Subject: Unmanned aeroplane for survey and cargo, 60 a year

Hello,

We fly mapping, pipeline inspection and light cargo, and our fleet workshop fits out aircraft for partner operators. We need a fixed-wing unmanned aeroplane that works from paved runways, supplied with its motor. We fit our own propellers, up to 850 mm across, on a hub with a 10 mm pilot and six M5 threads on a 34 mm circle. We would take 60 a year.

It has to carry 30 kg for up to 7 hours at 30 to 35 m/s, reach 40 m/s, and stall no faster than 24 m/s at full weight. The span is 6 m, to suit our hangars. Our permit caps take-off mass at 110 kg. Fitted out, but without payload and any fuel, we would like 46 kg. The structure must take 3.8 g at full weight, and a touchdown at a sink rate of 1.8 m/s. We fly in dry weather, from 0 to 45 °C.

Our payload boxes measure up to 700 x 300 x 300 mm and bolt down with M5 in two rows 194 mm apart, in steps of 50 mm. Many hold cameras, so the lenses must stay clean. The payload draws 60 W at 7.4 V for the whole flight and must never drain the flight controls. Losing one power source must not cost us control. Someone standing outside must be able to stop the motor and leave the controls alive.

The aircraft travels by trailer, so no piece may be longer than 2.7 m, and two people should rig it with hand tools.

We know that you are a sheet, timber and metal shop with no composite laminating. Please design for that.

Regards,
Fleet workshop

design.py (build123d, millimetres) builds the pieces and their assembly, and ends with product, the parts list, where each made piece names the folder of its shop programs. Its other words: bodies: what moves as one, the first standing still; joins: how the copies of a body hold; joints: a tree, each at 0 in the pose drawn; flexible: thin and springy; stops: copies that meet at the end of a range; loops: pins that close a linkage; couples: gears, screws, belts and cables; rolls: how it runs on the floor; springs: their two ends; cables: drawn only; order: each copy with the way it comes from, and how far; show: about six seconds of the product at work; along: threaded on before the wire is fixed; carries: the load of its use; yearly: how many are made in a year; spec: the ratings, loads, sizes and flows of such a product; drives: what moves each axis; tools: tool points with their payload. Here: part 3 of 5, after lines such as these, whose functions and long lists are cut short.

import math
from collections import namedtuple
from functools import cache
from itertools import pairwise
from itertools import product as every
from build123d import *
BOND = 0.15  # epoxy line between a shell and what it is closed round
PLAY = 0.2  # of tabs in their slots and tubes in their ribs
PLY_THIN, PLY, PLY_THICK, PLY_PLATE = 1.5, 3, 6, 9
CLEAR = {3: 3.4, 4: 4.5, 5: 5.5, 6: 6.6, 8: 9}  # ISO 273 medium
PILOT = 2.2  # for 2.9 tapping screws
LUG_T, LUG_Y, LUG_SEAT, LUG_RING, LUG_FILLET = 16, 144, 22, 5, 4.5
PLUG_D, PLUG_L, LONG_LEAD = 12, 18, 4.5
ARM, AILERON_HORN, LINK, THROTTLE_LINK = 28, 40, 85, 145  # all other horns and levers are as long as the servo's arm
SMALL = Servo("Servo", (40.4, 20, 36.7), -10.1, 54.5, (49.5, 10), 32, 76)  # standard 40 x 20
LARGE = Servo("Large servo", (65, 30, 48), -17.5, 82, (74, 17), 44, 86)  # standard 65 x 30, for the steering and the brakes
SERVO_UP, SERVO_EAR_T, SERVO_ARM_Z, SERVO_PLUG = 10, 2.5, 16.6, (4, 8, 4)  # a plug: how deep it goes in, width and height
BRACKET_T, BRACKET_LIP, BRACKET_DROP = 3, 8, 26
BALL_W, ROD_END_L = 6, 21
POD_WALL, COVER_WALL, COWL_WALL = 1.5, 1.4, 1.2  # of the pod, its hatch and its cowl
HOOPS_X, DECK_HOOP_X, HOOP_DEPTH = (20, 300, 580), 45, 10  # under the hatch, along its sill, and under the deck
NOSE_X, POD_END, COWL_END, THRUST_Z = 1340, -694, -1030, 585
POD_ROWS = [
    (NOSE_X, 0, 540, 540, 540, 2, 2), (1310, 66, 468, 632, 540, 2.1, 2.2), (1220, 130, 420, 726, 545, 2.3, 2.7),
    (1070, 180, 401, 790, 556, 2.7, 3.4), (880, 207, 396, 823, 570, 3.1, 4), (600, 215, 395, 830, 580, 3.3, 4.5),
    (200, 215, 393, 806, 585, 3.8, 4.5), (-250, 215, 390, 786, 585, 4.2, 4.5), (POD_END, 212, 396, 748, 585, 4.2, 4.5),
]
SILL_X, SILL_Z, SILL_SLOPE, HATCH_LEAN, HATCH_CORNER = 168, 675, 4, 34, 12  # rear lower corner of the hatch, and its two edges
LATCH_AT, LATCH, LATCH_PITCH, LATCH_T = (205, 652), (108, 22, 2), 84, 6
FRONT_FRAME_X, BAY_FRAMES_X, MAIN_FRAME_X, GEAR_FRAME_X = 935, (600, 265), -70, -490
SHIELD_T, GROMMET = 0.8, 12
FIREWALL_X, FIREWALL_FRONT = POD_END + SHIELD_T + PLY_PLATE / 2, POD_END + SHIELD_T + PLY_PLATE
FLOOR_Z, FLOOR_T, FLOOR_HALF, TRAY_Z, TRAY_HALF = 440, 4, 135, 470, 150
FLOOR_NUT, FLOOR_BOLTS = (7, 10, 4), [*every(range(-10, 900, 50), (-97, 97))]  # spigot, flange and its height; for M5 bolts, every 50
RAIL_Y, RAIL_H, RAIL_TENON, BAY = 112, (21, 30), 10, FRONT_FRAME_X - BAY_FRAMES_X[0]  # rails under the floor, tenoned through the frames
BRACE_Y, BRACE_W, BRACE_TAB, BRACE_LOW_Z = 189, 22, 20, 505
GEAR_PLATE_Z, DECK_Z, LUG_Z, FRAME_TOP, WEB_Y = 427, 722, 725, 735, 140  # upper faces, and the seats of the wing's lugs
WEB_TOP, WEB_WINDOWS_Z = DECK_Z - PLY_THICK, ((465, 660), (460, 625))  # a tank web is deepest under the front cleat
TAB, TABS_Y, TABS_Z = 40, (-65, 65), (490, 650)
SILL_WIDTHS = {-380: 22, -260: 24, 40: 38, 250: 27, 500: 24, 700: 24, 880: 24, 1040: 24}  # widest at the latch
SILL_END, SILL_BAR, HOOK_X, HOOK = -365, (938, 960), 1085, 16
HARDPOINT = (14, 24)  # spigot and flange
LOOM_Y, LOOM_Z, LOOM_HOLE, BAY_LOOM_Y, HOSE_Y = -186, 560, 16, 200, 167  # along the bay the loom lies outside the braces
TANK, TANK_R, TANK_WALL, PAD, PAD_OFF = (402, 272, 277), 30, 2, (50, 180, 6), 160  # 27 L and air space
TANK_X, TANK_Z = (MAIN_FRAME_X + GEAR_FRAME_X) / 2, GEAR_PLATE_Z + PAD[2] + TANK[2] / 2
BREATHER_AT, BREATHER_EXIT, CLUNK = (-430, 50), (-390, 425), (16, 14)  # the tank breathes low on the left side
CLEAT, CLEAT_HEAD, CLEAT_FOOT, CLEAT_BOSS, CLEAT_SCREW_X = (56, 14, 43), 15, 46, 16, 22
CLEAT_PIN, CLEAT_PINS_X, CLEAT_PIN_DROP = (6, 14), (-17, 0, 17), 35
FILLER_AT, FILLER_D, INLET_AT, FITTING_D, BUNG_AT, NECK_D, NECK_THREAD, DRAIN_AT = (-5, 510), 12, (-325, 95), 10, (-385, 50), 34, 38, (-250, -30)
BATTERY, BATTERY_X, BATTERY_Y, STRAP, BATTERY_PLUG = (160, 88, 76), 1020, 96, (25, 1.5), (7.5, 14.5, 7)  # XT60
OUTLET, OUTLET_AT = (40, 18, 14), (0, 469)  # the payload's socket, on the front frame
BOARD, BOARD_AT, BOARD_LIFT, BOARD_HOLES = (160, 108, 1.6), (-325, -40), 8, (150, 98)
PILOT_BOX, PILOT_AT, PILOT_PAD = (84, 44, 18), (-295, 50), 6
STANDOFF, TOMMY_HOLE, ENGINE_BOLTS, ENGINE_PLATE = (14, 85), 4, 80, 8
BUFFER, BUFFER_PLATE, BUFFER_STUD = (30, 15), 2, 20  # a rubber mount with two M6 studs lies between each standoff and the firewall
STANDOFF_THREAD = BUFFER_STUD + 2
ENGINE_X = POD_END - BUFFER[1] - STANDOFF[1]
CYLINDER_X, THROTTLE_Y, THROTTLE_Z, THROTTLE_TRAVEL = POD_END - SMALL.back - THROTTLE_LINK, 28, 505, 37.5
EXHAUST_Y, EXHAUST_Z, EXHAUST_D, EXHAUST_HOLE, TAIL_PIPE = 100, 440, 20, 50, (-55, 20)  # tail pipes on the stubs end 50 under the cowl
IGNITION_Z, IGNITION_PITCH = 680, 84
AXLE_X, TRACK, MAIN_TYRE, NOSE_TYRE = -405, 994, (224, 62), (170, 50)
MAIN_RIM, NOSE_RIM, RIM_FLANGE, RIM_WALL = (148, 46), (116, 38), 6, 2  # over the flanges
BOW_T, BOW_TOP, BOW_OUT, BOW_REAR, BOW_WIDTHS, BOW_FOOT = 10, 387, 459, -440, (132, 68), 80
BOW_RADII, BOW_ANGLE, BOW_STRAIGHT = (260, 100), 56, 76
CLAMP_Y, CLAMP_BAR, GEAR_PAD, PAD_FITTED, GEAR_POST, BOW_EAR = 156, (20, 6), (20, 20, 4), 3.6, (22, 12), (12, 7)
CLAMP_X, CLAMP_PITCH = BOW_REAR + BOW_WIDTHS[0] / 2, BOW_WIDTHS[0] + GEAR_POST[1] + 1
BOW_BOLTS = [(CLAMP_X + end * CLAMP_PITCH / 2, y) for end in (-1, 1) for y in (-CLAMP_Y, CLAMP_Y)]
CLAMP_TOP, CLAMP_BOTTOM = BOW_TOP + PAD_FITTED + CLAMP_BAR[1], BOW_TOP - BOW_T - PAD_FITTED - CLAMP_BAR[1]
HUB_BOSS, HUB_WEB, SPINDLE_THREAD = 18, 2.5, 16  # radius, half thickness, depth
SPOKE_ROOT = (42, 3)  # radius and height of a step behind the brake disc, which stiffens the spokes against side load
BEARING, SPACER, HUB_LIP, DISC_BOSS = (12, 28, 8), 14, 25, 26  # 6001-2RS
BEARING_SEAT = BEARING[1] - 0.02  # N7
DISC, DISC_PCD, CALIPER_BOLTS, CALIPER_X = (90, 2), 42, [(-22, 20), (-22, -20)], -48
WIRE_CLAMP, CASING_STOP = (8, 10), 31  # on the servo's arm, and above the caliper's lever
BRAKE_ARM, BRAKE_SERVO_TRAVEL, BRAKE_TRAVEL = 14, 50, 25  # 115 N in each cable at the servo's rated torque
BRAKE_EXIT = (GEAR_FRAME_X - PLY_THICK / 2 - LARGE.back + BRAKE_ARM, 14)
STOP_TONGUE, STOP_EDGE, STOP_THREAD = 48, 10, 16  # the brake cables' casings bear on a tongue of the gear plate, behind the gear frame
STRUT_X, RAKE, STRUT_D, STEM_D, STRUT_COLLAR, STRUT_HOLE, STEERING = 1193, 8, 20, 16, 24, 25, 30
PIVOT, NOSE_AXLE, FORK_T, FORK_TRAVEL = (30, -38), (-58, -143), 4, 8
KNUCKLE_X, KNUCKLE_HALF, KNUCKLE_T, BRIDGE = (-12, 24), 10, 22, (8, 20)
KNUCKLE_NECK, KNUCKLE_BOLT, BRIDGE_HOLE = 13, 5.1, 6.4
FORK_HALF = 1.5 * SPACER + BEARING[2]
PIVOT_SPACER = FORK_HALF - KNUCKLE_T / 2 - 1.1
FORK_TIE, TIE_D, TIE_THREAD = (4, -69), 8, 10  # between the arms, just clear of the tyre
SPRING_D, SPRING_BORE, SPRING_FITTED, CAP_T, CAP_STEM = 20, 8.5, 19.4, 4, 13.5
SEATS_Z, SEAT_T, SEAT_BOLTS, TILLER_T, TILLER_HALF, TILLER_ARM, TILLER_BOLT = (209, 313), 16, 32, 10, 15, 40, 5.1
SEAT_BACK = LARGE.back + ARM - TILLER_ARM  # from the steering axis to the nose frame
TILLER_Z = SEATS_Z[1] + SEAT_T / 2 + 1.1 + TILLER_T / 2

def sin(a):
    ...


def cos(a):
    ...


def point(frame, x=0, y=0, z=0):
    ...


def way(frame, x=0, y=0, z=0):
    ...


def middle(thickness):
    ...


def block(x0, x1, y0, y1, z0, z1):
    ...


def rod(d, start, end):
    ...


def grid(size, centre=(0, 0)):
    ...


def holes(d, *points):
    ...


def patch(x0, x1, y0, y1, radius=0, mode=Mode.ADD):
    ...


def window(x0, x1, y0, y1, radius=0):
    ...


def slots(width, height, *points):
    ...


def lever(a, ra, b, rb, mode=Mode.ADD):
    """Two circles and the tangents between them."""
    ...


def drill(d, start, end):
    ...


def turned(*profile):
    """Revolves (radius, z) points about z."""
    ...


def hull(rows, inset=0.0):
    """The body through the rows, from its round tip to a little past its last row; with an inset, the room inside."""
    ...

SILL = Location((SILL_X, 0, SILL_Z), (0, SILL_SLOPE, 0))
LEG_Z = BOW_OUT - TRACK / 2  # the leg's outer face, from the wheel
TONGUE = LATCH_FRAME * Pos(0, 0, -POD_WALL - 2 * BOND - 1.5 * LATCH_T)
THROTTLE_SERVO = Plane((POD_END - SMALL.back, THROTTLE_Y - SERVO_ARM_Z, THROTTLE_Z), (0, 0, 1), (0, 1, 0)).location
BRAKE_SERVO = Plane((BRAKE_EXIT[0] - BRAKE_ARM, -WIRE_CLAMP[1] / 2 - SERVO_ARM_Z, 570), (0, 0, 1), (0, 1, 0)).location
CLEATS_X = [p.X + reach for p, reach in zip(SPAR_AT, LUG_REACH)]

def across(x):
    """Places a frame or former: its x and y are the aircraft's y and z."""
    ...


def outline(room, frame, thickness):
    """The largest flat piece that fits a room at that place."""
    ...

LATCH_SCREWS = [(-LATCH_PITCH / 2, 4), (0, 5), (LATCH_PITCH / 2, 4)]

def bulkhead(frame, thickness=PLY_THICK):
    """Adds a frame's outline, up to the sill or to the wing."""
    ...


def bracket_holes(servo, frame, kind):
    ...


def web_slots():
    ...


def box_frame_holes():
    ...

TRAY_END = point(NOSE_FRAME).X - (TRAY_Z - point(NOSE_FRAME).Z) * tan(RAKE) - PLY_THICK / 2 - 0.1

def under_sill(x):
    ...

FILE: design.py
def make_gear_frame():
    with BuildPart() as frame:
        with BuildSketch(middle(PLY_THICK)):
            bulkhead(across(GEAR_FRAME_X))
            window(-115, -55, 470, 675, 25)
            window(25, 115, 470, 675, 25)
            window(-LUG_Y - LUG_T, LUG_Y + LUG_T, DECK_Z, 999, 6)  # the wing's rear lugs pass here
            web_slots()
            box_frame_holes()
            slots(PLY_THICK, TAB, (-WEB_Y, sum(TABS_Z) / 2), (WEB_Y, sum(TABS_Z) / 2))
            slots(STOP_TONGUE, PLY_PLATE, (0, GEAR_PLATE_Z - PLY_PLATE / 2))
            holes(LOOM_HOLE, (LOOM_Y, LOOM_Z))
            bracket_holes(BRAKE_SERVO, across(GEAR_FRAME_X), LARGE)
        extrude(amount=PLY_THICK)
    return frame.part


FIREWALL_LEADS, FIREWALL_FUEL = (-85, LOOM_Z - 2), (45, 460)


def engine_wall():
    """Adds the outline and the holes that the firewall and its shield share."""
    bulkhead(across(FIREWALL_X), PLY_PLATE)
    holes(CLEAR[6], *grid((ENGINE_BOLTS, ENGINE_BOLTS), (0, THRUST_Z)))
    holes(CLEAR[4], (-IGNITION_PITCH / 2, IGNITION_Z), (IGNITION_PITCH / 2, IGNITION_Z))
    bracket_holes(THROTTLE_SERVO, across(FIREWALL_X), SMALL)


def make_firewall():
    with BuildPart() as wall:
        with BuildSketch(middle(PLY_PLATE)):
            engine_wall()
            web_slots()
            holes(2 * GROMMET, FIREWALL_LEADS)
            for side in (-1, 1):
                window(side * 25, side * 118, 425, 505, 20)
                window(side * 60, side * 118, 660, 712, 20)
                window(side * 156, side * 184, 485, 675, 12)
                window(side * 64, side * 118, 580, 610, 12)
            window(-28, 28, 648, 712, 20)
            holes(60, (0, THRUST_Z))
        extrude(amount=PLY_PLATE)
    return wall.part


def make_heat_shield():
    with BuildPart() as shield:
        with BuildSketch(middle(SHIELD_T)):
            engine_wall()
            holes(GROMMET, FIREWALL_LEADS, FIREWALL_FUEL)
        extrude(amount=SHIELD_T)
    return shield.part


def between_frames(fore, aft, low, high, tabs):
    """Adds a panel between two frames, with tabs through them."""
    patch(aft + PLY_THICK / 2 + 0.05, fore - PLY_THICK / 2 - 0.05, low, high)
    for v in tabs:
        patch(aft - PLY_THICK / 2, fore + PLY_THICK / 2, v - TAB / 2, v + TAB / 2)


WEB_TABS_X = (TANK_X - 80, TANK_X + 60)


def box_plate(tabs=TABS_Y, play=0):
    between_frames(MAIN_FRAME_X - play, GEAR_FRAME_X + play, -WEB_Y - 12, WEB_Y + 12, tabs)
    slots(TAB, PLY_THICK + PLAY, *every(WEB_TABS_X, (-WEB_Y, WEB_Y)))


def make_gear_plate():
    with BuildPart() as plate:
        with BuildSketch(middle(PLY_PLATE)):
            box_plate()
            for side in (-1, 1):
                patch(CLAMP_X - CLAMP_PITCH / 2 - 35, CLAMP_X + CLAMP_PITCH / 2 + 35, side * (WEB_Y + 5), side * (CLAMP_Y + 16), 4)
            patch(BRAKE_EXIT[0] - STOP_EDGE, GEAR_FRAME_X + TAB, -STOP_TONGUE / 2, STOP_TONGUE / 2, 4)
            holes(CLEAR[6], *((BRAKE_EXIT[0], side * BRAKE_EXIT[1]) for side in (-1, 1)))
            holes(HARDPOINT[0] + PLAY, *BOW_BOLTS)
            window(-262, -150, -120, 120, 25)
            window(-410, -300, -112, 112, 25)
        extrude(amount=PLY_PLATE)
    return plate.part


def make_wing_deck():
    """Holds the tank down and carries the avionics."""
    with BuildPart() as deck:
        with BuildSketch(middle(PLY_THICK)):
            box_plate((), 2 * PLAY)
            for x, side in every(CLEATS_X, (-1, 1)):
                patch(x - CLEAT_SCREW_X, x + CLEAT_SCREW_X + 15, side * (WEB_Y + 5), side * (LUG_Y + 17), 4)
                slots(CLEAT_BOSS + 2 * LUG_FILLET + PLAY, CLEAT[1] + 1, (x, side * LUG_Y))
                holes(CLEAR[6], (x + CLEAT_SCREW_X, side * LUG_Y))
            holes(NECK_THREAD + 16, BUNG_AT)
            window(-465, -418, -110, 110, 20)
            window(-385, -285, -95, -5, 20)
            holes(2 * FITTING_D, INLET_AT)
            holes(PILOT, *grid(BOARD_HOLES, BOARD_AT))
            window(-225, -170, -90, 90, 20)
            window(-140, -98, -110, 110, 20)
        extrude(amount=PLY_THICK)
    return deck.part


def make_tank_web():
    with BuildPart() as web:
        with BuildSketch(middle(PLY_THICK)):
            between_frames(MAIN_FRAME_X, GEAR_FRAME_X, GEAR_PLATE_Z + 0.05, WEB_TOP - 0.05, TABS_Z)
            for x in WEB_TABS_X:
                patch(x - TAB / 2, x + TAB / 2, GEAR_PLATE_Z - PLY_PLATE, DECK_Z)
            for end, heights in zip((-1, 1), WEB_WINDOWS_Z):
                window(TANK_X + end * 18, TANK_X + end * 175, *heights, 45)
            slots(CLEAT[0] + PLAY, 2 * CLEAT_HEAD, *((x, WEB_TOP) for x in CLEATS_X))
            holes(CLEAT_PIN[0] + 0.1, *((x + pin, WEB_TOP - CLEAT_PIN_DROP) for x, pin in every(CLEATS_X, CLEAT_PINS_X)))
        extrude(amount=PLY_THICK)
    return web.part


# A cleat's tapped holes: size, core, mouth and depth of thread. The deck's screw takes the M6 that lies ahead.
CLEAT_TAPS = [(8, 6.8, (0, LUG_Z - WEB_TOP), 15), *((6, 5, (end * CLEAT_SCREW_X, 0), 10) for end in (-1, 1))]
CLEAT_REBATE = PLY_THICK + 0.05


def make_deck_cleat():
    """Its head is let into a tank web, and its blade is pinned and bonded to the web's outer face. A wing lug stands on its boss."""
    (length, thick, depth), boss = CLEAT, CLEAT_BOSS / 2
    half = [(CLEAT_FOOT / 2, -depth), (length / 2, -CLEAT_HEAD), (length / 2, 0), (boss, 0), (boss, LUG_Z - WEB_TOP)]
    with BuildPart() as cleat:
        with BuildSketch(middle(thick)) as side:
            Polygon(*half, *((-x, y) for x, y in half[::-1]), align=None)
            fillet(side.vertices().sort_by_distance((0, 0))[:2], LUG_FILLET)
            holes(CLEAT_PIN[0] - 0.02, *((x, -CLEAT_PIN_DROP) for x in CLEAT_PINS_X))
        extrude(amount=thick)
        add(block(-length, length, -depth, -CLEAT_HEAD, -thick / 2, CLEAT_REBATE - thick / 2), mode=Mode.SUBTRACT)
        for d, core, (x, y), thread in CLEAT_TAPS:
            drill(d, (x, y, 0), (x, y - thread, 0))
            drill(core, (x, y, 0), (x, y - thread - 2, 0))
    return cleat.part


def make_engine_web():
    """Leads the thrust from the firewall to the gear frame."""
    aft, fore, mid = FIREWALL_FRONT + 0.05, GEAR_FRAME_X - PLY_THICK / 2 - 0.05, sum(TABS_Z) / 2
    with BuildPart() as web:
        with BuildSketch(middle(PLY_THICK)):
            patch(aft, fore, TABS_Z[0] - 35, TABS_Z[1] + 35)
            patch(aft, fore + PLY_THICK, mid - TAB / 2, mid + TAB / 2)
            for z in TABS_Z:
                patch(POD_END + SHIELD_T, fore, z - TAB / 2, z + TAB / 2)
            window(aft + 25, fore - 25, TABS_Z[0] - 8, TABS_Z[1] + 8, 35)
        extrude(amount=PLY_THICK)
    return web.part


def make_payload_floor():
    with BuildPart() as floor:
        with BuildSketch(middle(FLOOR_T)):
            between_frames(FRONT_FRAME_X, MAIN_FRAME_X, -FLOOR_HALF, FLOOR_HALF, (-RAIL_Y, RAIL_Y))
            holes(FLOOR_NUT[0] + PLAY, *FLOOR_BOLTS)
            for x in (*BAY_FRAMES_X, MAIN_FRAME_X):
                window(x + 50, x + BAY - 50, -78, 78, 40)
        extrude(amount=FLOOR_T)
    return floor.part


def make_floor_nut():
    """Tapped M5 right through. At z = 0 its flange bears on the floor's lower face."""
    small, large, top = FLOOR_NUT[0] / 2, FLOOR_NUT[1] / 2, FLOOR_T - 0.5
    with BuildPart() as nut:
        turned((2.5, top), (small, top), (small, 0), (large, 0), (large, -FLOOR_NUT[2]), (2.5, -FLOOR_NUT[2]))
    return nut.part


def make_floor_rail():
    end, tip = (BAY - PLY_THICK - PLAY) / 2, (BAY + PLY_THICK) / 2
    half = [(end, 0), (end, RAIL_TENON - RAIL_H[0]), (tip, RAIL_TENON - RAIL_H[0]), (tip, -RAIL_H[0]), (end, -RAIL_H[0]), (end / 2, -RAIL_H[1])]
    with BuildPart() as rail:
        with BuildSketch(middle(PLY_THICK)):
            Polygon(*half[::-1], *((-x, z) for x, z in half), align=None)
        extrude(amount=PLY_THICK)
    return rail.part


def make_battery_tray():
    with BuildPart() as tray:
        with BuildSketch(middle(FLOOR_T)):
            between_frames(TRAY_END + PLY_THICK / 2, FRONT_FRAME_X, -TRAY_HALF, TRAY_HALF, TABS_Y)
            slots(STRAP[0] + 2, 4, *((BATTERY_X, a * BATTERY_Y + b * (BATTERY[1] / 2 + 2.1)) for a, b in every((-1, 0, 1), (-1, 1))))
            holes(52, *((BATTERY_X + b * BATTERY[0] / 4, a * BATTERY_Y) for a, b in every((-1, 0, 1), (-1, 1))))
        extrude(amount=FLOOR_T)
    return tray.part


def horseshoe(z, end):
    """Adds the rim that runs round the opening, inside the pod or the hatch."""
    rim = outline(hull(POD_ROWS, (POD_WALL if z < 0 else COVER_WALL) + 0.05), SILL * Pos(0, 0, z), PLY_THICK)
    inside = [(x, max(p.Y for p in (rim & Edge.make_line((x, -300), (x, 300))).vertices()) - width) for x, width in SILL_WIDTHS.items()]
    rails = [Edge.make_spline([Vector(x, side * y) for x, y in inside]) for side in (-1, 1)]
    add(rim)
    window(-999, end, -300, 300)
    add(Face(Wire([*rails, *(Edge.make_line(rails[0] @ end, rails[1] @ end) for end in (0, 1))])), mode=Mode.SUBTRACT)


def tongue_slots(z, travel):
    frame = SILL.inverse() * TONGUE
    p = point(frame, y=(z - point(frame).Z) / way(frame, y=1).Z)
    slots(20 + travel, LATCH_T + 0.3 + travel, *((p.X + travel / 2, side * (p.Y - 0.45 * travel)) for side in (-1, 1)))


def make_sill():
    with BuildPart() as sill:
        with BuildSketch(middle(PLY_THICK)):
            horseshoe(-PLY_THICK / 2, SILL_END)
            for side in (-1, 1):  # these ends are bonded to the tank's webs, and carry the nose's pull into the wing box
                web, rim = side * (WEB_Y + PLY_THICK / 2 + 0.05), side * BRACE_Y
                Polygon(*[(SILL_END, rim), (SILL_END, web), (SILL_END + 125, web), (SILL_END + 190, rim)][::side], align=None)
                slots(CLEAT[0] + 1, CLEAT[1] + PLAY, (point(SILL.inverse(), CLEATS_X[0], 0, under_sill(CLEATS_X[0]) + PLY_THICK / 2).X, side * LUG_Y))
            patch(*SILL_BAR, -155, 155)  # it braces the top of the nose frame
            tongue_slots(-PLY_THICK / 2, HOOK + 4)
            slots(24 + HOOK, PLY_THICK + 0.8, (HOOK_X + HOOK / 2 + 2, 0))
        extrude(amount=PLY_THICK)
    return sill.part


def make_hatch_rim():
    with BuildPart() as rim:
        with BuildSketch(middle(PLY_THICK)):
            horseshoe(PLY_THICK / 2, 8)
            tongue_slots(PLY_THICK / 2, 0)
            slots(20, PLY_THICK, (HOOK_X, 0))
        extrude(amount=PLY_THICK)
    return rim.part


def hoop(room, frame, foot):
    """An arch inside a shell, which stands on the height foot."""
    outer, inner = (outline(body, frame, PLY) for body in (room, hull(POD_ROWS, COVER_WALL + HOOP_DEPTH)))
    with BuildPart() as arch:
        with BuildSketch(middle(PLY)):
            add(outer)
            add(inner, mode=Mode.SUBTRACT)
            window(-300, 300, -400, foot + 0.05)
        extrude(amount=PLY)
    return arch.part


HOOPS, DECK_HOOP = [SILL * across(x) for x in HOOPS_X], SILL * across(DECK_HOOP_X - SILL_X)


def make_deck_hoop():
    return hoop(hull(POD_ROWS, POD_WALL + 0.05), DECK_HOOP, 0)

def make_rear_hatch_hoop():
    return hoop(hull(POD_ROWS, COVER_WALL + 0.05), HOOPS[0], PLY_THICK)


def make_middle_hatch_hoop():
    return hoop(hull(POD_ROWS, COVER_WALL + 0.05), HOOPS[1], PLY_THICK)


def make_front_hatch_hoop():
    return hoop(hull(POD_ROWS, COVER_WALL + 0.05), HOOPS[2], PLY_THICK)


def make_hatch_hook():
    """Slides aft under the sill's deck."""
    under = -PLY_THICK - 0.5
    with BuildPart() as hook:
        with BuildSketch(middle(PLY_THICK)):
            Polygon((10, PLY_THICK), (-10, PLY_THICK), (-10, under), (-4 - HOOK, under), (-10 - HOOK, under - 2), (-10 - HOOK, under - 10), (10, under - 12), align=None)
        extrude(amount=PLY_THICK)
    return hook.part


def make_latch_plate():
    with BuildPart() as plate:
        with BuildSketch(middle(LATCH[2])):
            SlotOverall(*LATCH[:2])
            for x, size in LATCH_SCREWS:
                holes(CLEAR[size], (x, 0))
        extrude(amount=LATCH[2])
    return plate.part


def make_latch_backing():
    with BuildPart() as plate:
        with BuildSketch(middle(LATCH_T)):
            patch(-LATCH_PITCH / 2 - 8, LATCH_PITCH / 2 + 8, -14, 8, 4)
            window(8, HOOK + 15, -8, 20, 1)  # the tongue lifts out here
            for x, size in LATCH_SCREWS:
                holes(size if x else CLEAR[size], (x, 0))  # M4 at the ends
        extrude(amount=LATCH_T)
    return plate.part


def make_latch_tongue():
    with BuildPart() as tongue:
        with BuildSketch(middle(LATCH_T)):
            patch(-10, 10, -7, 28, 2)
            holes(5, (0, 0))  # M5
        extrude(amount=LATCH_T)
    return tongue.part


def hardpoint_profile(height):
    """A flanged nut, tapped M8 right through. At z = 0 its flange bears on the plate's far face."""
    small, large, top = HARDPOINT[0] / 2, HARDPOINT[1] / 2, PLY_PLATE - 0.5
    return [(4, top), (small - 0.5, top), (small, top - 0.5), (small, 0), (large, 0), (large, -height), (4, -height)]


def make_gear_hardpoint():
    with BuildPart() as part:
        turned(*hardpoint_profile(6))
    return part.part


TANK_NECK, TANK_INLET, TANK_BREATHER = ((x - TANK_X, y, TANK[2] / 2) for x, y in (BUNG_AT, INLET_AT, BREATHER_AT))
TANK_HOLES = [(NECK_D, TANK_NECK), (FITTING_D, TANK_INLET), (FITTING_D, TANK_BREATHER)]


def tank_body(inset=0.0):
    with BuildPart() as body:
        Box(*(v - 2 * inset for v in TANK))
        fillet(body.edges(), TANK_R - inset)
    return body.part


def make_tank():
    outer, inner = tank_body(), tank_body(TANK_WALL)
    with BuildPart() as tank:
        add(outer)
        add(inner, mode=Mode.SUBTRACT)
        for d, at in TANK_HOLES:
            drill(d, at, Vector(at) - Vector(0, 0, 9))
    return tank.part


def make_tank_pad():
    with BuildPart() as pad:
        Box(*PAD)
    return pad.part


def make_autopilot_pad():
    with BuildPart() as pad:
        Box(*PILOT_BOX[:2], PILOT_PAD)
    return pad.part


def bracket_screws(kind):
    return [(kind.mid + x, -17) for x in (-25, 25)]


def bracket_window(kind):
    return kind.case[0] + 0.5, kind.case[1] + 0.5


def servo_bracket(kind):
    """In the servo's frame."""
    t = BRACKET_T
    with BuildPart() as bracket:
        with BuildSketch(Plane.YZ.offset(kind.mid - kind.long / 2)) as section:
            patch(-kind.case[1] / 2 - BRACKET_LIP, kind.back, -t, 0)
            patch(kind.back - t, kind.back, -BRACKET_DROP, 0)
            fillet(section.vertices().sort_by_distance((kind.back - t, -t))[0], t)
            fillet(section.vertices().sort_by_distance((kind.back, 0))[0], 2 * t)
        extrude(amount=kind.long)
        with BuildSketch():
            with Locations((kind.mid, 0)):
                Rectangle(*bracket_window(kind))
            with Locations(*grid(kind.holes, (kind.mid, 0))):
                Circle(1.5)  # M3
        extrude(amount=-t, mode=Mode.SUBTRACT)
        for x, z in bracket_screws(kind):
            drill(CLEAR[4], (x, kind.back, z), (x, 0, z))
    return bracket.part


def make_servo_bracket():
    return servo_bracket(SMALL)


def make_large_servo_bracket():
    return servo_bracket(LARGE)


def spindle(d, length, depth, thread=6, core=5):
    """A bar that is tapped at both ends."""
    r, half = d / 2, length / 2
    with BuildPart() as bar:
        turned((0, -half), (r - 0.5, -half), (r, 0.5 - half), (r, half - 0.5), (r - 0.5, half), (0, half))
        for end in (-1, 1):
            drill(thread, (0, 0, end * half), (0, 0, end * (half - depth)))
            drill(core, (0, 0, end * half), (0, 0, end * (half - depth - 3)))
    return bar.part


def make_engine_standoff():
    bar = spindle(*STANDOFF, STANDOFF_THREAD)
    with BuildPart() as standoff:  # a bar in its cross hole keeps the rubber from twisting as the engine is screwed on
        add(bar)
        drill(TOMMY_HOLE, (0, -STANDOFF[0], 0), (0, STANDOFF[0], 0))
    return standoff.part


def make_power_board():
    with BuildPart() as board:
        with BuildSketch():
            Rectangle(*BOARD[:2])
            holes(3.2, *grid(BOARD_HOLES))
        extrude(amount=BOARD[2])
    return board.part


# ---------------------------------------------------------------- landing gear
BOW_STEPS = [(BOW_RADII[0] * math.radians(BOW_ANGLE), BOW_ANGLE), (BOW_STRAIGHT, 0), (BOW_RADII[1] * math.radians(90 - BOW_ANGLE), 90 - BOW_ANGLE)]
BOW_FLAT = BOW_OUT - BOW_T / 2 - BOW_RADII[0] * sin(BOW_ANGLE) - BOW_STRAIGHT * cos(BOW_ANGLE) - BOW_RADII[1] * (1 - sin(BOW_ANGLE))
BOW_KNEE = BOW_TOP - BOW_T / 2 - BOW_RADII[0] * (1 - cos(BOW_ANGLE)) - BOW_STRAIGHT * sin(BOW_ANGLE) - BOW_RADII[1] * cos(BOW_ANGLE)
BOW_LEG = sum(length for length, _ in BOW_STEPS) + BOW_KNEE - BOW_FOOT


def along_bow(s):
    """The frame in the middle of the plate, s along the left leg from the end of the flat."""
    frame = Pos(0, BOW_FLAT, BOW_TOP - BOW_T / 2)
    for length, bend in BOW_STEPS:
        run = min(max(s, 0), length)
        radius = length / math.radians(bend) if bend else 0
        frame *= Pos(0, 0, -radius) * Rot(-bend * run / length, 0, 0) * Pos(0, 0, radius) if bend else Pos(0, run, 0)
        s -= run
    return frame * Pos(0, s, 0)


def make_gear_bow():
    stops = [-BOW_FLAT, *(sum(length for length, _ in BOW_STEPS[:k]) for k in range(4)), BOW_LEG]
    faces = [[(Edge.make_three_point_arc if k % 2 else Edge.make_line)(*(point(along_bow(s), BOW_REAR, 0, z) for s in ((a, (a + b) / 2, b) if k % 2 else (a, b))))
              for k, (a, b) in enumerate(pairwise(stops))] for z in (-BOW_T / 2, BOW_T / 2)]
    ends = [Edge.make_line(faces[0][k] @ -k, faces[1][k] @ -k) for k in (0, -1)]
    ears, taper = bow_ears(), []
    for k in range(-1, 26):
        front = BOW_REAR + BOW_WIDTHS[0] + (BOW_WIDTHS[1] - BOW_WIDTHS[0]) * k / 24 - 0.1
        taper.append(Wire.make_polygon([point(along_bow(BOW_LEG * k / 24), x, 0, z) for x, z in ((front, -9), (0, -9), (0, 9), (front, 9))]))
    with BuildPart() as bow:
        extrude(Face(Wire([*faces[0], *faces[1], *ends])), BOW_WIDTHS[0], dir=(1, 0, 0))
        add(Solid.make_loft(taper), mode=Mode.SUBTRACT)
        for x, z, d in LEG_HOLES:
            drill(d, (AXLE_X + x, BOW_OUT + 1, MAIN_TYRE[0] / 2 + z), (AXLE_X + x, 0, MAIN_TYRE[0] / 2 + z))
        extrude(Pos(0, 0, BOW_TOP - BOW_T) * ears, BOW_T)
        mirror(about=Plane.XZ)
    return bow.part


def bow_ears():
    """They stand inboard of a clamp's posts and hold the bow sideways."""
    edge, reach = CLAMP_Y - GEAR_POST[1] / 2 - 0.5, BOW_WIDTHS[0] / 2 + BOW_EAR[1]
    with BuildSketch() as ears:
        patch(CLAMP_X - reach, CLAMP_X + reach, edge - BOW_EAR[0], edge, 2)
    return ears.face()


def make_gear_clamp():
    with BuildPart() as bar:
        with BuildSketch(middle(CLAMP_BAR[1])):
            Rectangle(CLAMP_PITCH, CLAMP_BAR[0])
            with GridLocations(CLAMP_PITCH, 0, 2, 1):
                Circle(GEAR_POST[1] / 2 + CLAMP_BAR[1] + 0.5)
                Circle((GEAR_POST[1] + 2 * BOND) / 2, mode=Mode.SUBTRACT)
        extrude(amount=CLAMP_BAR[1])
    return bar.part


def make_gear_pad():
    with BuildPart() as pad:
        Box(*GEAR_PAD)
    return pad.part


POST_SHOULDER, POST_END = (GEAR_PLATE_Z - PLY_PLATE - z for z in (CLAMP_TOP, CLAMP_BOTTOM))
POST_PROFILE = [(GEAR_POST[1] / 2 - 0.5, POST_END), (GEAR_POST[1] / 2, POST_END - 0.5), (GEAR_POST[1] / 2, POST_SHOULDER), (GEAR_POST[0] / 2, POST_SHOULDER), (GEAR_POST[0] / 2, 0)]
POST_BORE = 8.4


def make_gear_post():
    with BuildPart() as post:  # z points down from the gear plate; the bolt tightens on its end, which sets the pads' squeeze
        turned(*POST_PROFILE, (POST_BORE / 2, 0), (POST_BORE / 2, POST_END))
    return post.part


LEG_HOLES = [(0, 0, 12.2), *((x, z, CLEAR[5]) for x, z in CALIPER_BOLTS)]
STACK = 2 * BEARING[2] + SPACER  # over a hub's two bearings
HUB_FACE = -MAIN_RIM[1] / 2
AXLE_PROFILE = [
    (0, 21), (3.2, 21), (4, 20.2), (4, 9.5), (3.1, 9.5), (3.1, 6.5), (5.49, 6.5), (5.99, 6), (5.99, HUB_FACE), (8, HUB_FACE), (8, LEG_Z + 6), (12, LEG_Z + 6),
    (12, LEG_Z), (6, LEG_Z), (6, LEG_Z - 25), (5, LEG_Z - 26), (0, LEG_Z - 26),
]


def make_main_axle():
    with BuildPart() as axle:  # M12 through the leg, M8 outside the wheel
        turned(*AXLE_PROFILE)
    return axle.part


def hub_windows(rim):
    with BuildSketch() as sketch:
        Circle(rim[0] * 0.37)
        Circle(DISC_PCD / 2 + 7, mode=Mode.SUBTRACT)
        with PolarLocations(40, 3, 90):
            Rectangle(80, 14, mode=Mode.SUBTRACT)
        fillet(sketch.vertices(), 5.5)
    return sketch.faces()


def hub_bore(rim, shoulder, end):
    """A bearing seat from a hub's face to a shoulder, and the shoulder's bore up to its end."""
    bore, face = BEARING_SEAT / 2, -rim[1] / 2
    return [(bore + 0.5, face), (bore, face + 0.5), (bore, shoulder), (HUB_LIP / 2, shoulder), (HUB_LIP / 2, end)]


# A main hub's bearings lie between a lip and the brake disc. The nose hub's go in from both sides, against a shoulder between them
MAIN_BORE = hub_bore(MAIN_RIM, HUB_FACE + STACK, HUB_FACE + STACK + 2)
NOSE_BORE = hub_bore(NOSE_RIM, -SPACER / 2, SPACER / 2)
NOSE_FAR_BORE = [(BEARING_SEAT / 2, SPACER / 2), (BEARING_SEAT / 2, STACK / 2 + 1.5), (BEARING_SEAT / 2 + 0.5, STACK / 2 + 2)]


def hub(rim, bore, boss, root=None):
    """Rim, web with three spokes, and the boss round that bore; a root is a step on the web beside that boss."""
    r, half, seat = rim[0] / 2, rim[1] / 2, rim[0] / 2 - RIM_FLANGE
    inside = seat - RIM_WALL
    windows = hub_windows(rim)
    foot = [(root[0], -HUB_WEB), (root[0], -HUB_WEB - root[1]), (boss, -HUB_WEB - root[1])] if root else [(boss, -HUB_WEB)]
    with BuildPart() as part:
        turned(
            *bore, (HUB_BOSS, bore[-1][1]), (HUB_BOSS, HUB_WEB), (inside, HUB_WEB), (inside, half), (r, half), (r, half - RIM_WALL), (seat, half - RIM_WALL),
            (seat, RIM_WALL - half), (r, RIM_WALL - half), (r, -half), (inside, -half), (inside, -HUB_WEB), *foot, (boss, -half),
        )
        extrude(windows, 9, both=True, mode=Mode.SUBTRACT)
    return part.part


DISC_SCREWS = [(DISC_PCD / 2 * cos(a), DISC_PCD / 2 * sin(a)) for a in (0, 120, 240)]


def make_main_hub():
    blank = hub(MAIN_RIM, MAIN_BORE, DISC_BOSS, SPOKE_ROOT)
    with BuildPart() as part:
        add(blank)
        for x, y in DISC_SCREWS:  # M4
            drill(4, (x, y, HUB_FACE), (x, y, HUB_FACE + 10))
            drill(3.3, (x, y, HUB_FACE), (x, y, HUB_FACE + 13))
    return part.part


def make_nose_hub():
    return hub(NOSE_RIM, NOSE_BORE + NOSE_FAR_BORE, HUB_BOSS)


def ring(outside, bore, length):
    with BuildPart() as part:
        turned((bore / 2, 0), (outside / 2, 0), (outside / 2, length), (bore / 2, length))
    return part.part


def make_axle_spacer():
    return ring(16, BEARING[0] + 0.1, SPACER)


def make_pivot_spacer():
    return ring(16, BEARING[0] + 0.1, PIVOT_SPACER)


def make_hub_spacer():
    return ring(BEARING[1] - 0.1, HUB_LIP, SPACER)


def make_brake_disc():
    with BuildPart() as disc:  # it also keeps the bearings in the hub
        with BuildSketch(middle(DISC[1])):
            Circle(DISC[0] / 2)
            holes(HUB_LIP, (0, 0))
            holes(CLEAR[4], *DISC_SCREWS)
            holes(5, *((38 * cos(a), 38 * sin(a)) for a in range(0, 360, 20)))
        extrude(amount=DISC[1])
    return disc.part


STRUT_SHOULDER, STRUT_TOP = SEATS_Z[0] - SEAT_T / 2 - 1, TILLER_Z + TILLER_T / 2
STEM, JOURNAL = STEM_D / 2 - 0.025, STRUT_D / 2 - 0.025
STRUT_UPPER = [(JOURNAL - 1, STRUT_TOP), (JOURNAL, STRUT_TOP - 1), (JOURNAL, STRUT_SHOULDER), (STRUT_COLLAR / 2, STRUT_SHOULDER)]  # it keeps its size through both bushes
STRUT_LOWER = [(STEM - 1, -KNUCKLE_HALF), (STEM, 1 - KNUCKLE_HALF), (STEM, KNUCKLE_HALF), (STRUT_D / 2, KNUCKLE_HALF), (STRUT_D / 2, STRUT_SHOULDER - 12), (STRUT_COLLAR / 2, STRUT_SHOULDER - 3)]


def make_nose_strut():
    with BuildPart() as strut:
        turned((0, STRUT_TOP), *STRUT_UPPER, *STRUT_LOWER[::-1], (0, -KNUCKLE_HALF))
        drill(KNUCKLE_BOLT, (-20, 0, 0), (20, 0, 0))
        drill(TILLER_BOLT, (0, -20, TILLER_Z), (0, 20, TILLER_Z))
    return strut.part


def make_knuckle():
    """Its x and y are the strut's x and z. The spring's bolt pins it to the strut."""
    (aft, fore), half = KNUCKLE_X, KNUCKLE_HALF
    with BuildPart() as knuckle:
        with BuildSketch(middle(KNUCKLE_T)) as side:
            (x, z), neck = PIVOT, KNUCKLE_NECK
            Polygon((aft, half), (aft, -half), (neck, -half), (x - 11, z - 11), (x + 11, z - 11), (x + 11, z + 8), (fore, z + 16), (fore, half), align=None)
            fillet([v for v in side.vertices() if v.Y < z + 9], 8)
            fillet([v for v in side.vertices() if z + 15 < v.Y < 1 - half and v.X > 0], LUG_FILLET + 1)
            fillet(side.vertices().group_by(Axis.X)[0], 2)
            holes(14, PIVOT)
        extrude(amount=KNUCKLE_T)
        drill(STEM_D, (0, half, 0), (0, -half - 1, 0))
        drill(KNUCKLE_BOLT, (aft, 0, 0), (fore, 0, 0))
    return knuckle.part


BRIDGE_X = KNUCKLE_X[1] + BRIDGE[0] / 2
BRIDGE_SCREWS = (-5, 5)


def make_fork_arm():
    with BuildPart() as arm:
        with BuildSketch(middle(FORK_T)):
            lever(PIVOT, 13, NOSE_AXLE, 11)
            lever(PIVOT, 12, (BRIDGE_X, BRIDGE_SCREWS[1]), 6)
            holes(6.2, PIVOT, NOSE_AXLE)
            holes(CLEAR[4], FORK_TIE, *((BRIDGE_X, z) for z in BRIDGE_SCREWS))
        extrude(amount=FORK_T)
    return arm.part


def make_fork_bridge():
    """Rests on the knuckle; the wheel's load lifts it off against the spring."""
    with BuildPart() as bridge:
        Box(*BRIDGE, 2 * FORK_HALF)
        drill(BRIDGE_HOLE, (-9, 0, 0), (9, 0, 0))
        for y, end in every(BRIDGE_SCREWS, (-1, 1)):  # M4
            drill(4, (0, y, end * FORK_HALF), (0, y, end * (FORK_HALF - 10)))
            drill(3.3, (0, y, end * FORK_HALF), (0, y, end * (FORK_HALF - 13)))
    return bridge.part


def make_fork_spindle():
    return spindle(BEARING[0] - 0.03, 2 * FORK_HALF, SPINDLE_THREAD)


def make_fork_tie():
    return spindle(TIE_D, 2 * FORK_HALF, TIE_THREAD, 4, 3.3)


def make_fork_spring():
    return ring(SPRING_D, SPRING_BORE, SPRING_FITTED)  # 20 long when free


CAP_PROFILE = [(2.5, CAP_STEM), (SPRING_BORE / 2 - 0.25, CAP_STEM), (SPRING_BORE / 2 - 0.05, CAP_STEM - 0.3), (SPRING_BORE / 2 - 0.05, 0), (SPRING_D / 2, 0), (SPRING_D / 2, -CAP_T), (2.5, -CAP_T)]


def make_spring_cap():
    with BuildPart() as cap:  # M5; its stem guides the spring and ends the fork's travel
        turned(*CAP_PROFILE)
    return cap.part


def make_strut_seat():
    half = SEAT_BOLTS / 2 + 7
    with BuildPart() as seat:
        with BuildSketch(middle(SEAT_T)) as plan:
            Polygon((-SEAT_BACK, -half), (-10, -half), (17, -13), (17, 13), (-10, half), (-SEAT_BACK, half), align=None)
            fillet([v for v in plan.vertices() if v.X > -20], 10)
            holes(STRUT_D + 2, (0, 0))
        extrude(amount=SEAT_T)
        for y in (-SEAT_BOLTS / 2, SEAT_BOLTS / 2):  # M5
            drill(5, (-SEAT_BACK, y, 0), (12 - SEAT_BACK, y, 0))
            drill(4.2, (-SEAT_BACK, y, 0), (15 - SEAT_BACK, y, 0))
    return seat.part


def make_tiller():
    with BuildPart() as tiller:
        with BuildSketch(middle(TILLER_T)) as plan:
            half, tip = TILLER_HALF, TILLER_ARM + 5
            Polygon((-half, -half), (8, -half), (tip, -4), (tip, 4), (8, half), (-half, half), align=None)
            fillet(plan.vertices().group_by(Axis.X)[0], 9)
            fillet(plan.vertices().group_by(Axis.X)[-1], 3)
            holes(STRUT_D, (0, 0))
            holes(3, (TILLER_ARM, 0))  # M3
        extrude(amount=TILLER_T)
        drill(TILLER_BOLT, (0, -20, 0), (0, 20, 0))
    return tiller.part


# ---------------------------------------------------------------- bought units
def tyre(size, rim, blocks):
    """Drawn as stretched over its rim"""
    r, half, seat = size[0] / 2, size[1] / 2, rim[0] / 2 - RIM_FLANGE
    with BuildPart() as part:
        with BuildSketch(Plane.XZ) as section:
            patch(rim[0] / 2 + 0.1, r, -half, half)
            fillet(section.vertices().group_by(Axis.X)[-1], 0.56 * (r - rim[0] / 2))
            fillet(section.vertices().group_by(Axis.X)[0], 0.26 * (r - rim[0] / 2) - 1)
            patch(seat + 0.05, r - 9, RIM_WALL - rim[1] / 2, rim[1] / 2 - RIM_WALL)
            for z in (-6, 6):
                window(r - 2, r + 1, z - 1, z + 1)
        revolve(axis=Axis.Z)
        if blocks:  # shoulder tread
            add([Rot(0, 0, 360 * k / blocks) * Pos(r - 4, 0, side * (half - 4)) * Rot(0, -45 * side, 0) * block(-6, 3, -1.5, 1.5, -12, 12) for k in range(blocks) for side in (-1, 1)], mode=Mode.SUBTRACT)
    return part.part


def make_main_tyre():
    return tyre(MAIN_TYRE, MAIN_RIM, 36)


def make_nose_tyre():
    return tyre(NOSE_TYRE, NOSE_RIM, 0)


def make_bearing_inner_ring():
    return ring(17.1, BEARING[0], BEARING[2])  # without balls and seals


def make_bearing_outer_ring():
    return ring(BEARING[1], 17.6, BEARING[2])


def bush(bore, length):
    with BuildPart() as part:
        turned((bore / 2, 1), (bore / 2, 1 - length), (bore / 2 + 1, 1 - length), (bore / 2 + 1, 0), (bore / 2 + 4, 0), (bore / 2 + 4, 1))
    return part.part


def make_strut_bush():
    return bush(STRUT_D, 12)


def make_fork_bush():
    return bush(BEARING[0], 9)


CALIPER_BACK = LEG_Z - 22


def make_caliper_body():
    """In the wheel's frame."""
    with BuildPart() as body:
        with BuildSketch(Plane.XY.offset(LEG_Z)):
            for bolt in CALIPER_BOLTS:
                lever(bolt, 6, (CALIPER_X, 0), 11)
            holes(5, *CALIPER_BOLTS)
        extrude(amount=6)
        with BuildSketch(Plane.XY.offset(LEG_Z)):
            patch(CALIPER_X - 13, CALIPER_X + 14, -16, 16, 8)
        extrude(amount=HUB_FACE - LEG_Z + 9)
        add(rod(22, (CALIPER_X, 0, LEG_Z), (CALIPER_X, 0, CALIPER_BACK)))
        with BuildSketch(Plane.XY.offset(CALIPER_BACK)):
            lever((CALIPER_X, 0), 9, (CALIPER_X - ARM, CASING_STOP), 5)
        extrude(amount=4)
        adjuster = [(CALIPER_X - ARM, CASING_STOP + y, CALIPER_BACK - 2) for y in (-6, 6)]
        add(rod(8, *adjuster))
        drill(4.4, *adjuster)
        drill(DISC[0] + 3, (0, 0, HUB_FACE + 0.3), (0, 0, HUB_FACE - DISC[1] - 0.3))
        drill(8.1, (CALIPER_X, 0, CALIPER_BACK), (CALIPER_X, 0, CALIPER_BACK + 12))
    return body.part


def make_caliper_lever():
    with BuildPart() as arm:
        with BuildSketch(Plane.XY.offset(CALIPER_BACK - 0.1)):
            lever((CALIPER_X, 0), 9, (CALIPER_X - ARM, 0), 5)
        extrude(amount=-4)
        add(rod(8, (CALIPER_X, 0, CALIPER_BACK - 1), (CALIPER_X, 0, CALIPER_BACK + 12)))
    return arm.part


def servo_socket(kind):
    return Pos(kind.mid + kind.case[0] / 2, 0, SERVO_UP + 4 - kind.case[2])


def servo_case(kind):
    with BuildPart() as case:
        with BuildSketch(Plane.XY.offset(SERVO_UP)):
            with Locations((kind.mid, 0)):
                RectangleRounded(*kind.case[:2], 1)
        extrude(amount=-kind.case[2])
        with BuildSketch():
            with Locations((kind.mid, 0)):
                RectangleRounded(kind.ears, kind.case[1], 1.6)
            holes(CLEAR[3], *grid(kind.holes, (kind.mid, 0)))
        extrude(amount=SERVO_EAR_T)
        add(rod(13, (0, 0, SERVO_UP), (0, 0, SERVO_UP + 1.6)))
        drill(6, (0, 0, 0), (0, 0, SERVO_ARM_Z))
        add(servo_socket(kind) * plug_nose(SERVO_PLUG), mode=Mode.SUBTRACT)
    return case.part


def make_servo_case():
    return servo_case(SMALL)


def make_large_servo_case():
    return servo_case(LARGE)


def plug_nose(size):
    """What goes into the socket, along -x; a notched corner keys it."""
    deep, y, z = size[0], size[1] / 2, size[2] / 2
    return block(-deep, 0, -y, y, -z, z) - block(-deep, 0, y - z / 2, y, z / 2, z)


def flat_plug(size):
    with BuildPart() as plug:
        Box(*(v + 1 for v in size), align=(Align.MIN, Align.CENTER, Align.CENTER))
        add(plug_nose(size))
    return plug.part


def make_servo_plug():
    return flat_plug(SERVO_PLUG)


def make_battery_plug():
    return flat_plug(BATTERY_PLUG)


def crank_arm(top, reach):
    """Adds a shaft from z = 0 with an arm along x, tapped M3."""
    with BuildSketch(Plane.XY.offset(top)) as sketch:
        lever((0, 0), 5.5, (reach, 0), 4)
        holes(3, (reach, 0))
    extrude(sketch.sketch, -3)
    add(rod(5.9, (0, 0, 0), (0, 0, top + 1.5)))


def make_servo_output():
    with BuildPart() as output:  # 25-tooth spline with its aluminium arm
        crank_arm(SERVO_ARM_Z, ARM)
        add(rod(10, (0, 0, SERVO_UP + 1.7), (0, 0, SERVO_ARM_Z)))
    return output.part


def make_large_servo_output():
    with BuildPart() as output:  # its arm has a second hole; the servo saver's spring in its hub is left out
        crank_arm(SERVO_ARM_Z, ARM)
        add(rod(18, (0, 0, SERVO_UP + 1.7), (0, 0, SERVO_ARM_Z)))
        drill(3, (BRAKE_ARM, 0, 0), (BRAKE_ARM, 0, SERVO_ARM_Z))
    return output.part


def make_rod_end():
    """The bore along z, the shank along x."""
    with BuildPart() as body:
        Cylinder(6, 4.5)
        add(rod(4.4, (4.5, 0, 0), (12, 0, 0)))
        add(rod(5.6, (9, 0, 0), (ROD_END_L, 0, 0)))
        drill(3, (ROD_END_L, 0, 0), (ROD_END_L - 10, 0, 0))
        Sphere(4, mode=Mode.SUBTRACT)
    return body.part


def make_rod_end_ball():
    with BuildPart() as ball:
        Sphere(3.97)
        Box(9, 9, BALL_W, mode=Mode.INTERSECT)
        Hole(1.5)
    return ball.part


def make_engine():
    """Opposed twin: mount, crankcase, finned cylinders, plugs, carburettor and silencers."""
    x, z = CYLINDER_X, THRUST_Z
    with BuildPart() as engine:
        with BuildSketch(Plane.YZ.offset(ENGINE_X)):
            patch(-50, 50, z - 50, z + 50, 10)
            holes(CLEAR[6], *grid((ENGINE_BOLTS, ENGINE_BOLTS), (0, z)))
        extrude(amount=-ENGINE_PLATE)
        add([rod(70, (ENGINE_X - 1, 0, z), (x, 0, z)), rod(92, (x + 45, 0, z), (x - 45, 0, z))])
        add(Solid.make_cone(38, 24, 75, Plane((x - 45, 0, z), z_dir=(-1, 0, 0))))
        for side in (-1, 1):
            add([rod(58, (x, 0, z), (x, side * 128, z)), rod(18, (x, 0, z), (x, side * 158, z))])
            add([rod(88, (x, side * y, z), (x, side * (y + 2), z)) for y in range(62, 126, 7)])
            add(block(x - 16, x + 16, side * 84, side * 110, z - 62, z - 20))
            add(rod(50, (x + 60, side * EXHAUST_Y, z - 80), (x - 50, side * EXHAUST_Y, z - 80)))
            add(rod(EXHAUST_D, (x, side * EXHAUST_Y, z - 80), (x, side * EXHAUST_Y, EXHAUST_Z)))
            drill(EXHAUST_D - 3, (x, side * EXHAUST_Y, z - 90), (x, side * EXHAUST_Y, EXHAUST_Z))
        add(block(x - 20, x + 20, -20, 20, THROTTLE_Z - 22, z - 30))
        add(rod(30, (x, 0, THROTTLE_Z), (x, 0, THROTTLE_Z - 38)))
        drill(22, (x, 0, THROTTLE_Z - 10), (x, 0, THROTTLE_Z - 38))
        drill(6, (x, 0, THROTTLE_Z), (x, 20, THROTTLE_Z))
        drill(20.1, (x, 0, z), (x - 120, 0, z))
    return engine.part


def make_buffer_plate():
    r = BUFFER[0] / 2 - 0.3
    with BuildPart() as plate:  # it bears at z = 0, with its stud toward -z
        turned((0, -BUFFER_STUD), (2.3, -BUFFER_STUD), (3, 0.7 - BUFFER_STUD), (3, 0), (r, 0), (r, BUFFER_PLATE), (0, BUFFER_PLATE))
    return plate.part


def make_buffer_rubber():
    with BuildPart() as rubber:
        Cylinder(BUFFER[0] / 2, BUFFER[1] - 2 * BUFFER_PLATE)
    return rubber.part


def make_crankshaft():
    """With its propeller hub: a 10 mm pilot and six M5 on a 34 mm circle. z points aft from the cylinders."""
    face = CYLINDER_X - COWL_END + 13  # 16 behind the edge of the cowl's opening
    with BuildPart() as crank:
        turned((0, 0), (10, 0), (10, 120.2), (22, 120.2), (22, 135), (15, 142), (15, face - 22), (28, face - 12), (28, face), (5, face), (5, face + 8), (0, face + 8))
        for a in range(0, 360, 60):
            drill(5, (17 * cos(a), 17 * sin(a), face), (17 * cos(a), 17 * sin(a), face - 11))
    return crank.part


def make_throttle_lever():
    with BuildPart() as part:
        crank_arm(THROTTLE_Y, ARM)
    return part.part


def make_tail_pipe():
    r, (end, top) = EXHAUST_D / 2, TAIL_PIPE
    with BuildPart() as pipe:  # z = 0 at the stub's end
        turned((r, end), (r + 0.5, end), (r + 0.5, 2), (r + 1.2, 2), (r + 1.2, 12), (r + 0.5, 12), (r + 0.5, top), (r, top))
    return pipe.part


def case(size, radius=3):
    """Adds a box that stands on z = 0."""
    with BuildSketch() as sketch:
        RectangleRounded(*size[:2], radius)
    extrude(sketch.sketch, size[2])


def make_ignition():
    with BuildPart() as unit:
        case((66, 44, 24))
        case((IGNITION_PITCH + 12, 20, BRACKET_T))
        for x in (-IGNITION_PITCH / 2, IGNITION_PITCH / 2):
            drill(CLEAR[4], (x, 0, 0), (x, 0, 9))
    return unit.part


BATTERY_SOCKET = Pos(-BATTERY[0] / 2, 0, BATTERY[2] / 2) * Rot(0, 0, 180)


def make_battery():
    with BuildPart() as battery:
        case(BATTERY, 6)
        add(BATTERY_SOCKET * plug_nose(BATTERY_PLUG), mode=Mode.SUBTRACT)
    return battery.part


def make_payload_outlet():
    with BuildPart() as outlet:
        case(OUTLET)
        add(Plane((-8, 0, OUTLET[2]), (0, 0, 1), (0, 1, 0)) * plug_nose(BATTERY_PLUG), mode=Mode.SUBTRACT)
    return outlet.part


def make_battery_strap():
    half, t = BATTERY[1] / 2, STRAP[1]
    with BuildPart() as strap:
        with BuildSketch(Plane.YZ):
            patch(-half - t, half + t, -FLOOR_T - t, BATTERY[2] + t, t)
            window(-half, half, -FLOOR_T, BATTERY[2])
        extrude(amount=STRAP[0] / 2, both=True)
    return strap.part


def make_autopilot():
    with BuildPart() as unit:
        case(PILOT_BOX, 5)
        chamfer(unit.edges().group_by(Axis.Z)[-1], 2)
    return unit.part


def make_pitot_probe():
    with BuildPart() as probe:  # z = 0 on the skin
        add([rod(PLUG_D, (0, 0, -12), (0, 0, 76)), rod(22, (0, 0, BOND), (0, 0, 2)), rod(6, (0, 0, 70), (120, 0, 70))])
        drill(2, (120, 0, 70), (100, 0, 70))
    return probe.part


def make_stop_switch():
    with BuildPart() as switch:  # z = 0 inside the wall
        add(block(-6.5, 6.5, -4, 4, -15, 0))
        add([rod(6, (0, 0, 0), (0, 0, 8)), rod(3, (0, 0, 7), (1.3, 0, 18))])
    return switch.part


def make_loom_socket():
    with BuildPart() as socket:  # its mouth at z = 0, keyed by a flat
        add(rod(PLUG_D, (0, 0, 0), (0, 0, -PLUG_L)))
        add(rod(8, (0, 0, 0), (0, 0, -8)) - block(3.2, 9, -9, 9, -9, 9), mode=Mode.SUBTRACT)
    return socket.part


def make_loom_plug():
    with BuildPart() as plug:
        turned((0, -7), (3.3, -7), (4, -6.3), (4, 0), (PLUG_D / 2, 0), (PLUG_D / 2, PLUG_L), (0, PLUG_L))
        add(block(3, 9, -9, 9, -9, 0), mode=Mode.SUBTRACT)
    return plug.part


def make_filler():
    r = FILLER_D / 2
    with BuildPart() as filler:  # z = 0 outside the wall
        turned((0, -26), (2, -26), (2, -16), (r, -16), (r, 0), (10, 0), (9, 2), (3, 2), (3, -4), (0, -4))
    return filler.part


def make_tank_neck():
    r, thread = NECK_D / 2, NECK_THREAD / 2
    with BuildPart() as neck:
        turned((r - 2, -4), (r, -4), (r, 0), (24, 0), (24, 3), (thread, 3), (thread, 20), (r - 2, 20))
    return neck.part


def make_tank_bung():
    thread = NECK_THREAD / 2
    with BuildPart() as bung:  # in the neck's frame
        turned((1.25, 8), (2, 8), (2, 20), (thread, 20), (thread, 8), (thread + 3, 8), (thread + 3, 23), (2, 23), (2, 32), (1.25, 32))
    return bung.part


def make_tank_fitting():
    with BuildPart() as fitting:
        turned((1.25, -12), (2, -12), (2, -4), (FITTING_D / 2, -4), (FITTING_D / 2, 0), (9, 0), (9, 3), (7, 3), (7, 22), (2, 22), (2, 32), (1.25, 32))
    return fitting.part


def make_breather_nipple():
    with BuildPart() as nipple:  # z = 0 outside the wall
        turned((1.25, -14), (2, -14), (2, -5), (3, -5), (3, 0), (6, 0), (5, 1), (1.25, 1))
    return nipple.part


def make_fuel_clunk():
    return ring(CLUNK[0], 2.5, CLUNK[1])


def make_wire_clamp():
    with BuildPart() as clamp:
        add([rod(WIRE_CLAMP[0], (0, 0, 0), (0, 0, WIRE_CLAMP[1])), rod(3, (0, 0, 0), (0, 0, -3))])
    return clamp.part


def make_grommet():
    with BuildPart() as grommet:  # z = 0 on the sheet's outer face
        with Locations((0, 0, 1), (0, 0, -2)):
            Cylinder(8, 2)
        fillet(grommet.edges(), 0.8)
        add(rod(GROMMET, (0, 0, 0), (0, 0, -1)))
        drill(8, (0, 0, 3), (0, 0, -4))
        fillet(grommet.edges(Select.LAST).filter_by(GeomType.CIRCLE), 0.4)
    return grommet.part


def make_cable_stop():
    with BuildPart() as stop:
        turned((2.2, -8), (4, -8), (4, -1.5), (8, -1.5), (8, 0), (3, 0), (3, STOP_THREAD), (2.2, STOP_THREAD))
    return stop.part


# ---------------------------------------------------------------- standard parts
def screw(d, length, head, high, key, domed=False):
    with BuildPart() as part:
        with BuildSketch(Plane.XZ):
            with BuildLine():
                rim = (head / 2, 0.15 * high) if domed else (head / 2, 0.9 * high)
                crown = (0.6 * key, high) if domed else (0.45 * head, high)
                Polyline(crown, (0, high), (0, -length), (0.38 * d, -length), (d / 2, 0.12 * d - length), (d / 2, 0), (head / 2, 0), rim)
                RadiusArc(crown, rim, 0.6 * head) if domed else Line(crown, rim)
            make_face()
        revolve(axis=Axis.Z)
        with BuildSketch(Plane.XY.offset(high)):
            RegularPolygon(key / 2, 6, major_radius=False)
        extrude(amount=-0.55 * high, mode=Mode.SUBTRACT)
    return part.part


def make_cap_screw(d, length):
    head, key = {3: (5.5, 2.5), 4: (7, 3), 5: (8.5, 4), 6: (10, 5), 8: (13, 6)}[d]  # ISO 4762
    return screw(d, length, head, d, key)


def make_button_screw(d, length):
    return screw(d, length, *{4: (7.6, 2.2, 2.5), 5: (9.5, 2.75, 3), 6: (10.5, 3.3, 4)}[d], domed=True)  # ISO 7380


def make_tapping_screw(length):
    return screw(2.9, length, 5.5, 2.4, 2, domed=True)


def make_nut(d, flats, high, collar_top=0):
    with BuildPart() as nut:
        with BuildSketch():
            RegularPolygon(flats / 2, 6, major_radius=False)
        extrude(amount=high)
        if collar_top:
            add(rod(0.93 * flats, (0, 0, high), (0, 0, collar_top)))
        drill(d, (0, 0, 0), (0, 0, 20))
    return nut.part


def make_pin(d, start, end):
    with BuildPart() as pin:
        add(rod(d, (0, 0, start), (0, 0, end)))
    return pin.part


# ---------------------------------------------------------------- places, joints and order of assembly
PLACES, BODIES = {}, {"frame": []}
JOINS, JOINTS, LOOPS, STOPS, COUPLES, DRIVES, CABLES = [], [], [], [], [], [], []
SIDES = ("Right", "Left")
X, Y, Z = Vector(1, 0, 0), Vector(0, 1, 0), Vector(0, 0, 1)
OVER = Rot(180, 0, 0)
SERVO_DRIVES = {SMALL: {"rated": 1.6, "peak": 4.9, "speed": 460}, LARGE: {"rated": 3.2, "peak": 9.6, "speed": 285}}

SKINS = [f"{panel} {face} skin" for panel in ("Centre", *SIDES) for face in ("upper", "lower")]
HANDED = ["aileron skin", "ruddervator skin", "boom shell", "tail top", "tail bottom", "pod shell"]
SHELLS = ["Top hatch", "Hatch", *(f"{side} {name}" for name in HANDED for side in SIDES)]
PLYWOOD = [
    "Centre rib", "Strong rib", "End rib", "Root rib", *(f"Outer rib {letter}" for letter in "ABCDEFG"), "Aileron spar", "Servo frame", "Socket plate",
    "Aileron root rib", "Aileron tip rib", "Ruddervator rib", "Front boom former", "Middle boom former", "Rear boom former",
    "Fin former", "Tail front spar", "Tail rear spar", "Tail nose rib", "Tail rib", "Tail end rib", "Nose frame", "Front frame", "Front bay frame", "Rear bay frame",
    "Main frame", "Gear frame", "Firewall", "Gear plate", "Wing deck", "Tank web", "Engine web", "Payload floor", "Battery tray", "Sill", "Hatch rim", "Hatch hook",
    "Hatch batten", "Floor rail", "Rib doubler", "Rear brace", "Middle brace", "Front brace", "Tail light rib", "Front fin web", "Middle fin web", "Rear fin web",
    "Deck hoop", "Rear hatch hoop", "Middle hatch hoop", "Front hatch hoop",
]
HINGE_RIBS = ["Aileron inner rib", "Aileron middle rib", "Aileron outer rib", "Ruddervator hinge rib", "Ruddervator middle rib", "Hinge block"]
STRINGERS = ["Centre stringer", "Centre comb", "Outer stringer", "Outer comb", "Boom stringer", "Aileron web", "Ruddervator web"]
STRIPS = [*(f"{panel} nose strip" for panel in ("Centre", *SIDES, "Tail")), "Boom strip", "Keel strip"]
PLATES = ["Aileron horn", "Ruddervator horn", "Hinge arm", "Latch backing", "Latch tongue", "Fork arm"]

FITTINGS = [
    "Nut block", "Front wing lug", "Rear wing lug", "Front boom post", "Rear boom post", "Lock collar", "Boom collar", "Socket collar",
    "Knuckle", "Fork bridge", "Strut seat", "Tiller",
]


def listed(vector):
    return [round(v, 4) for v in vector]
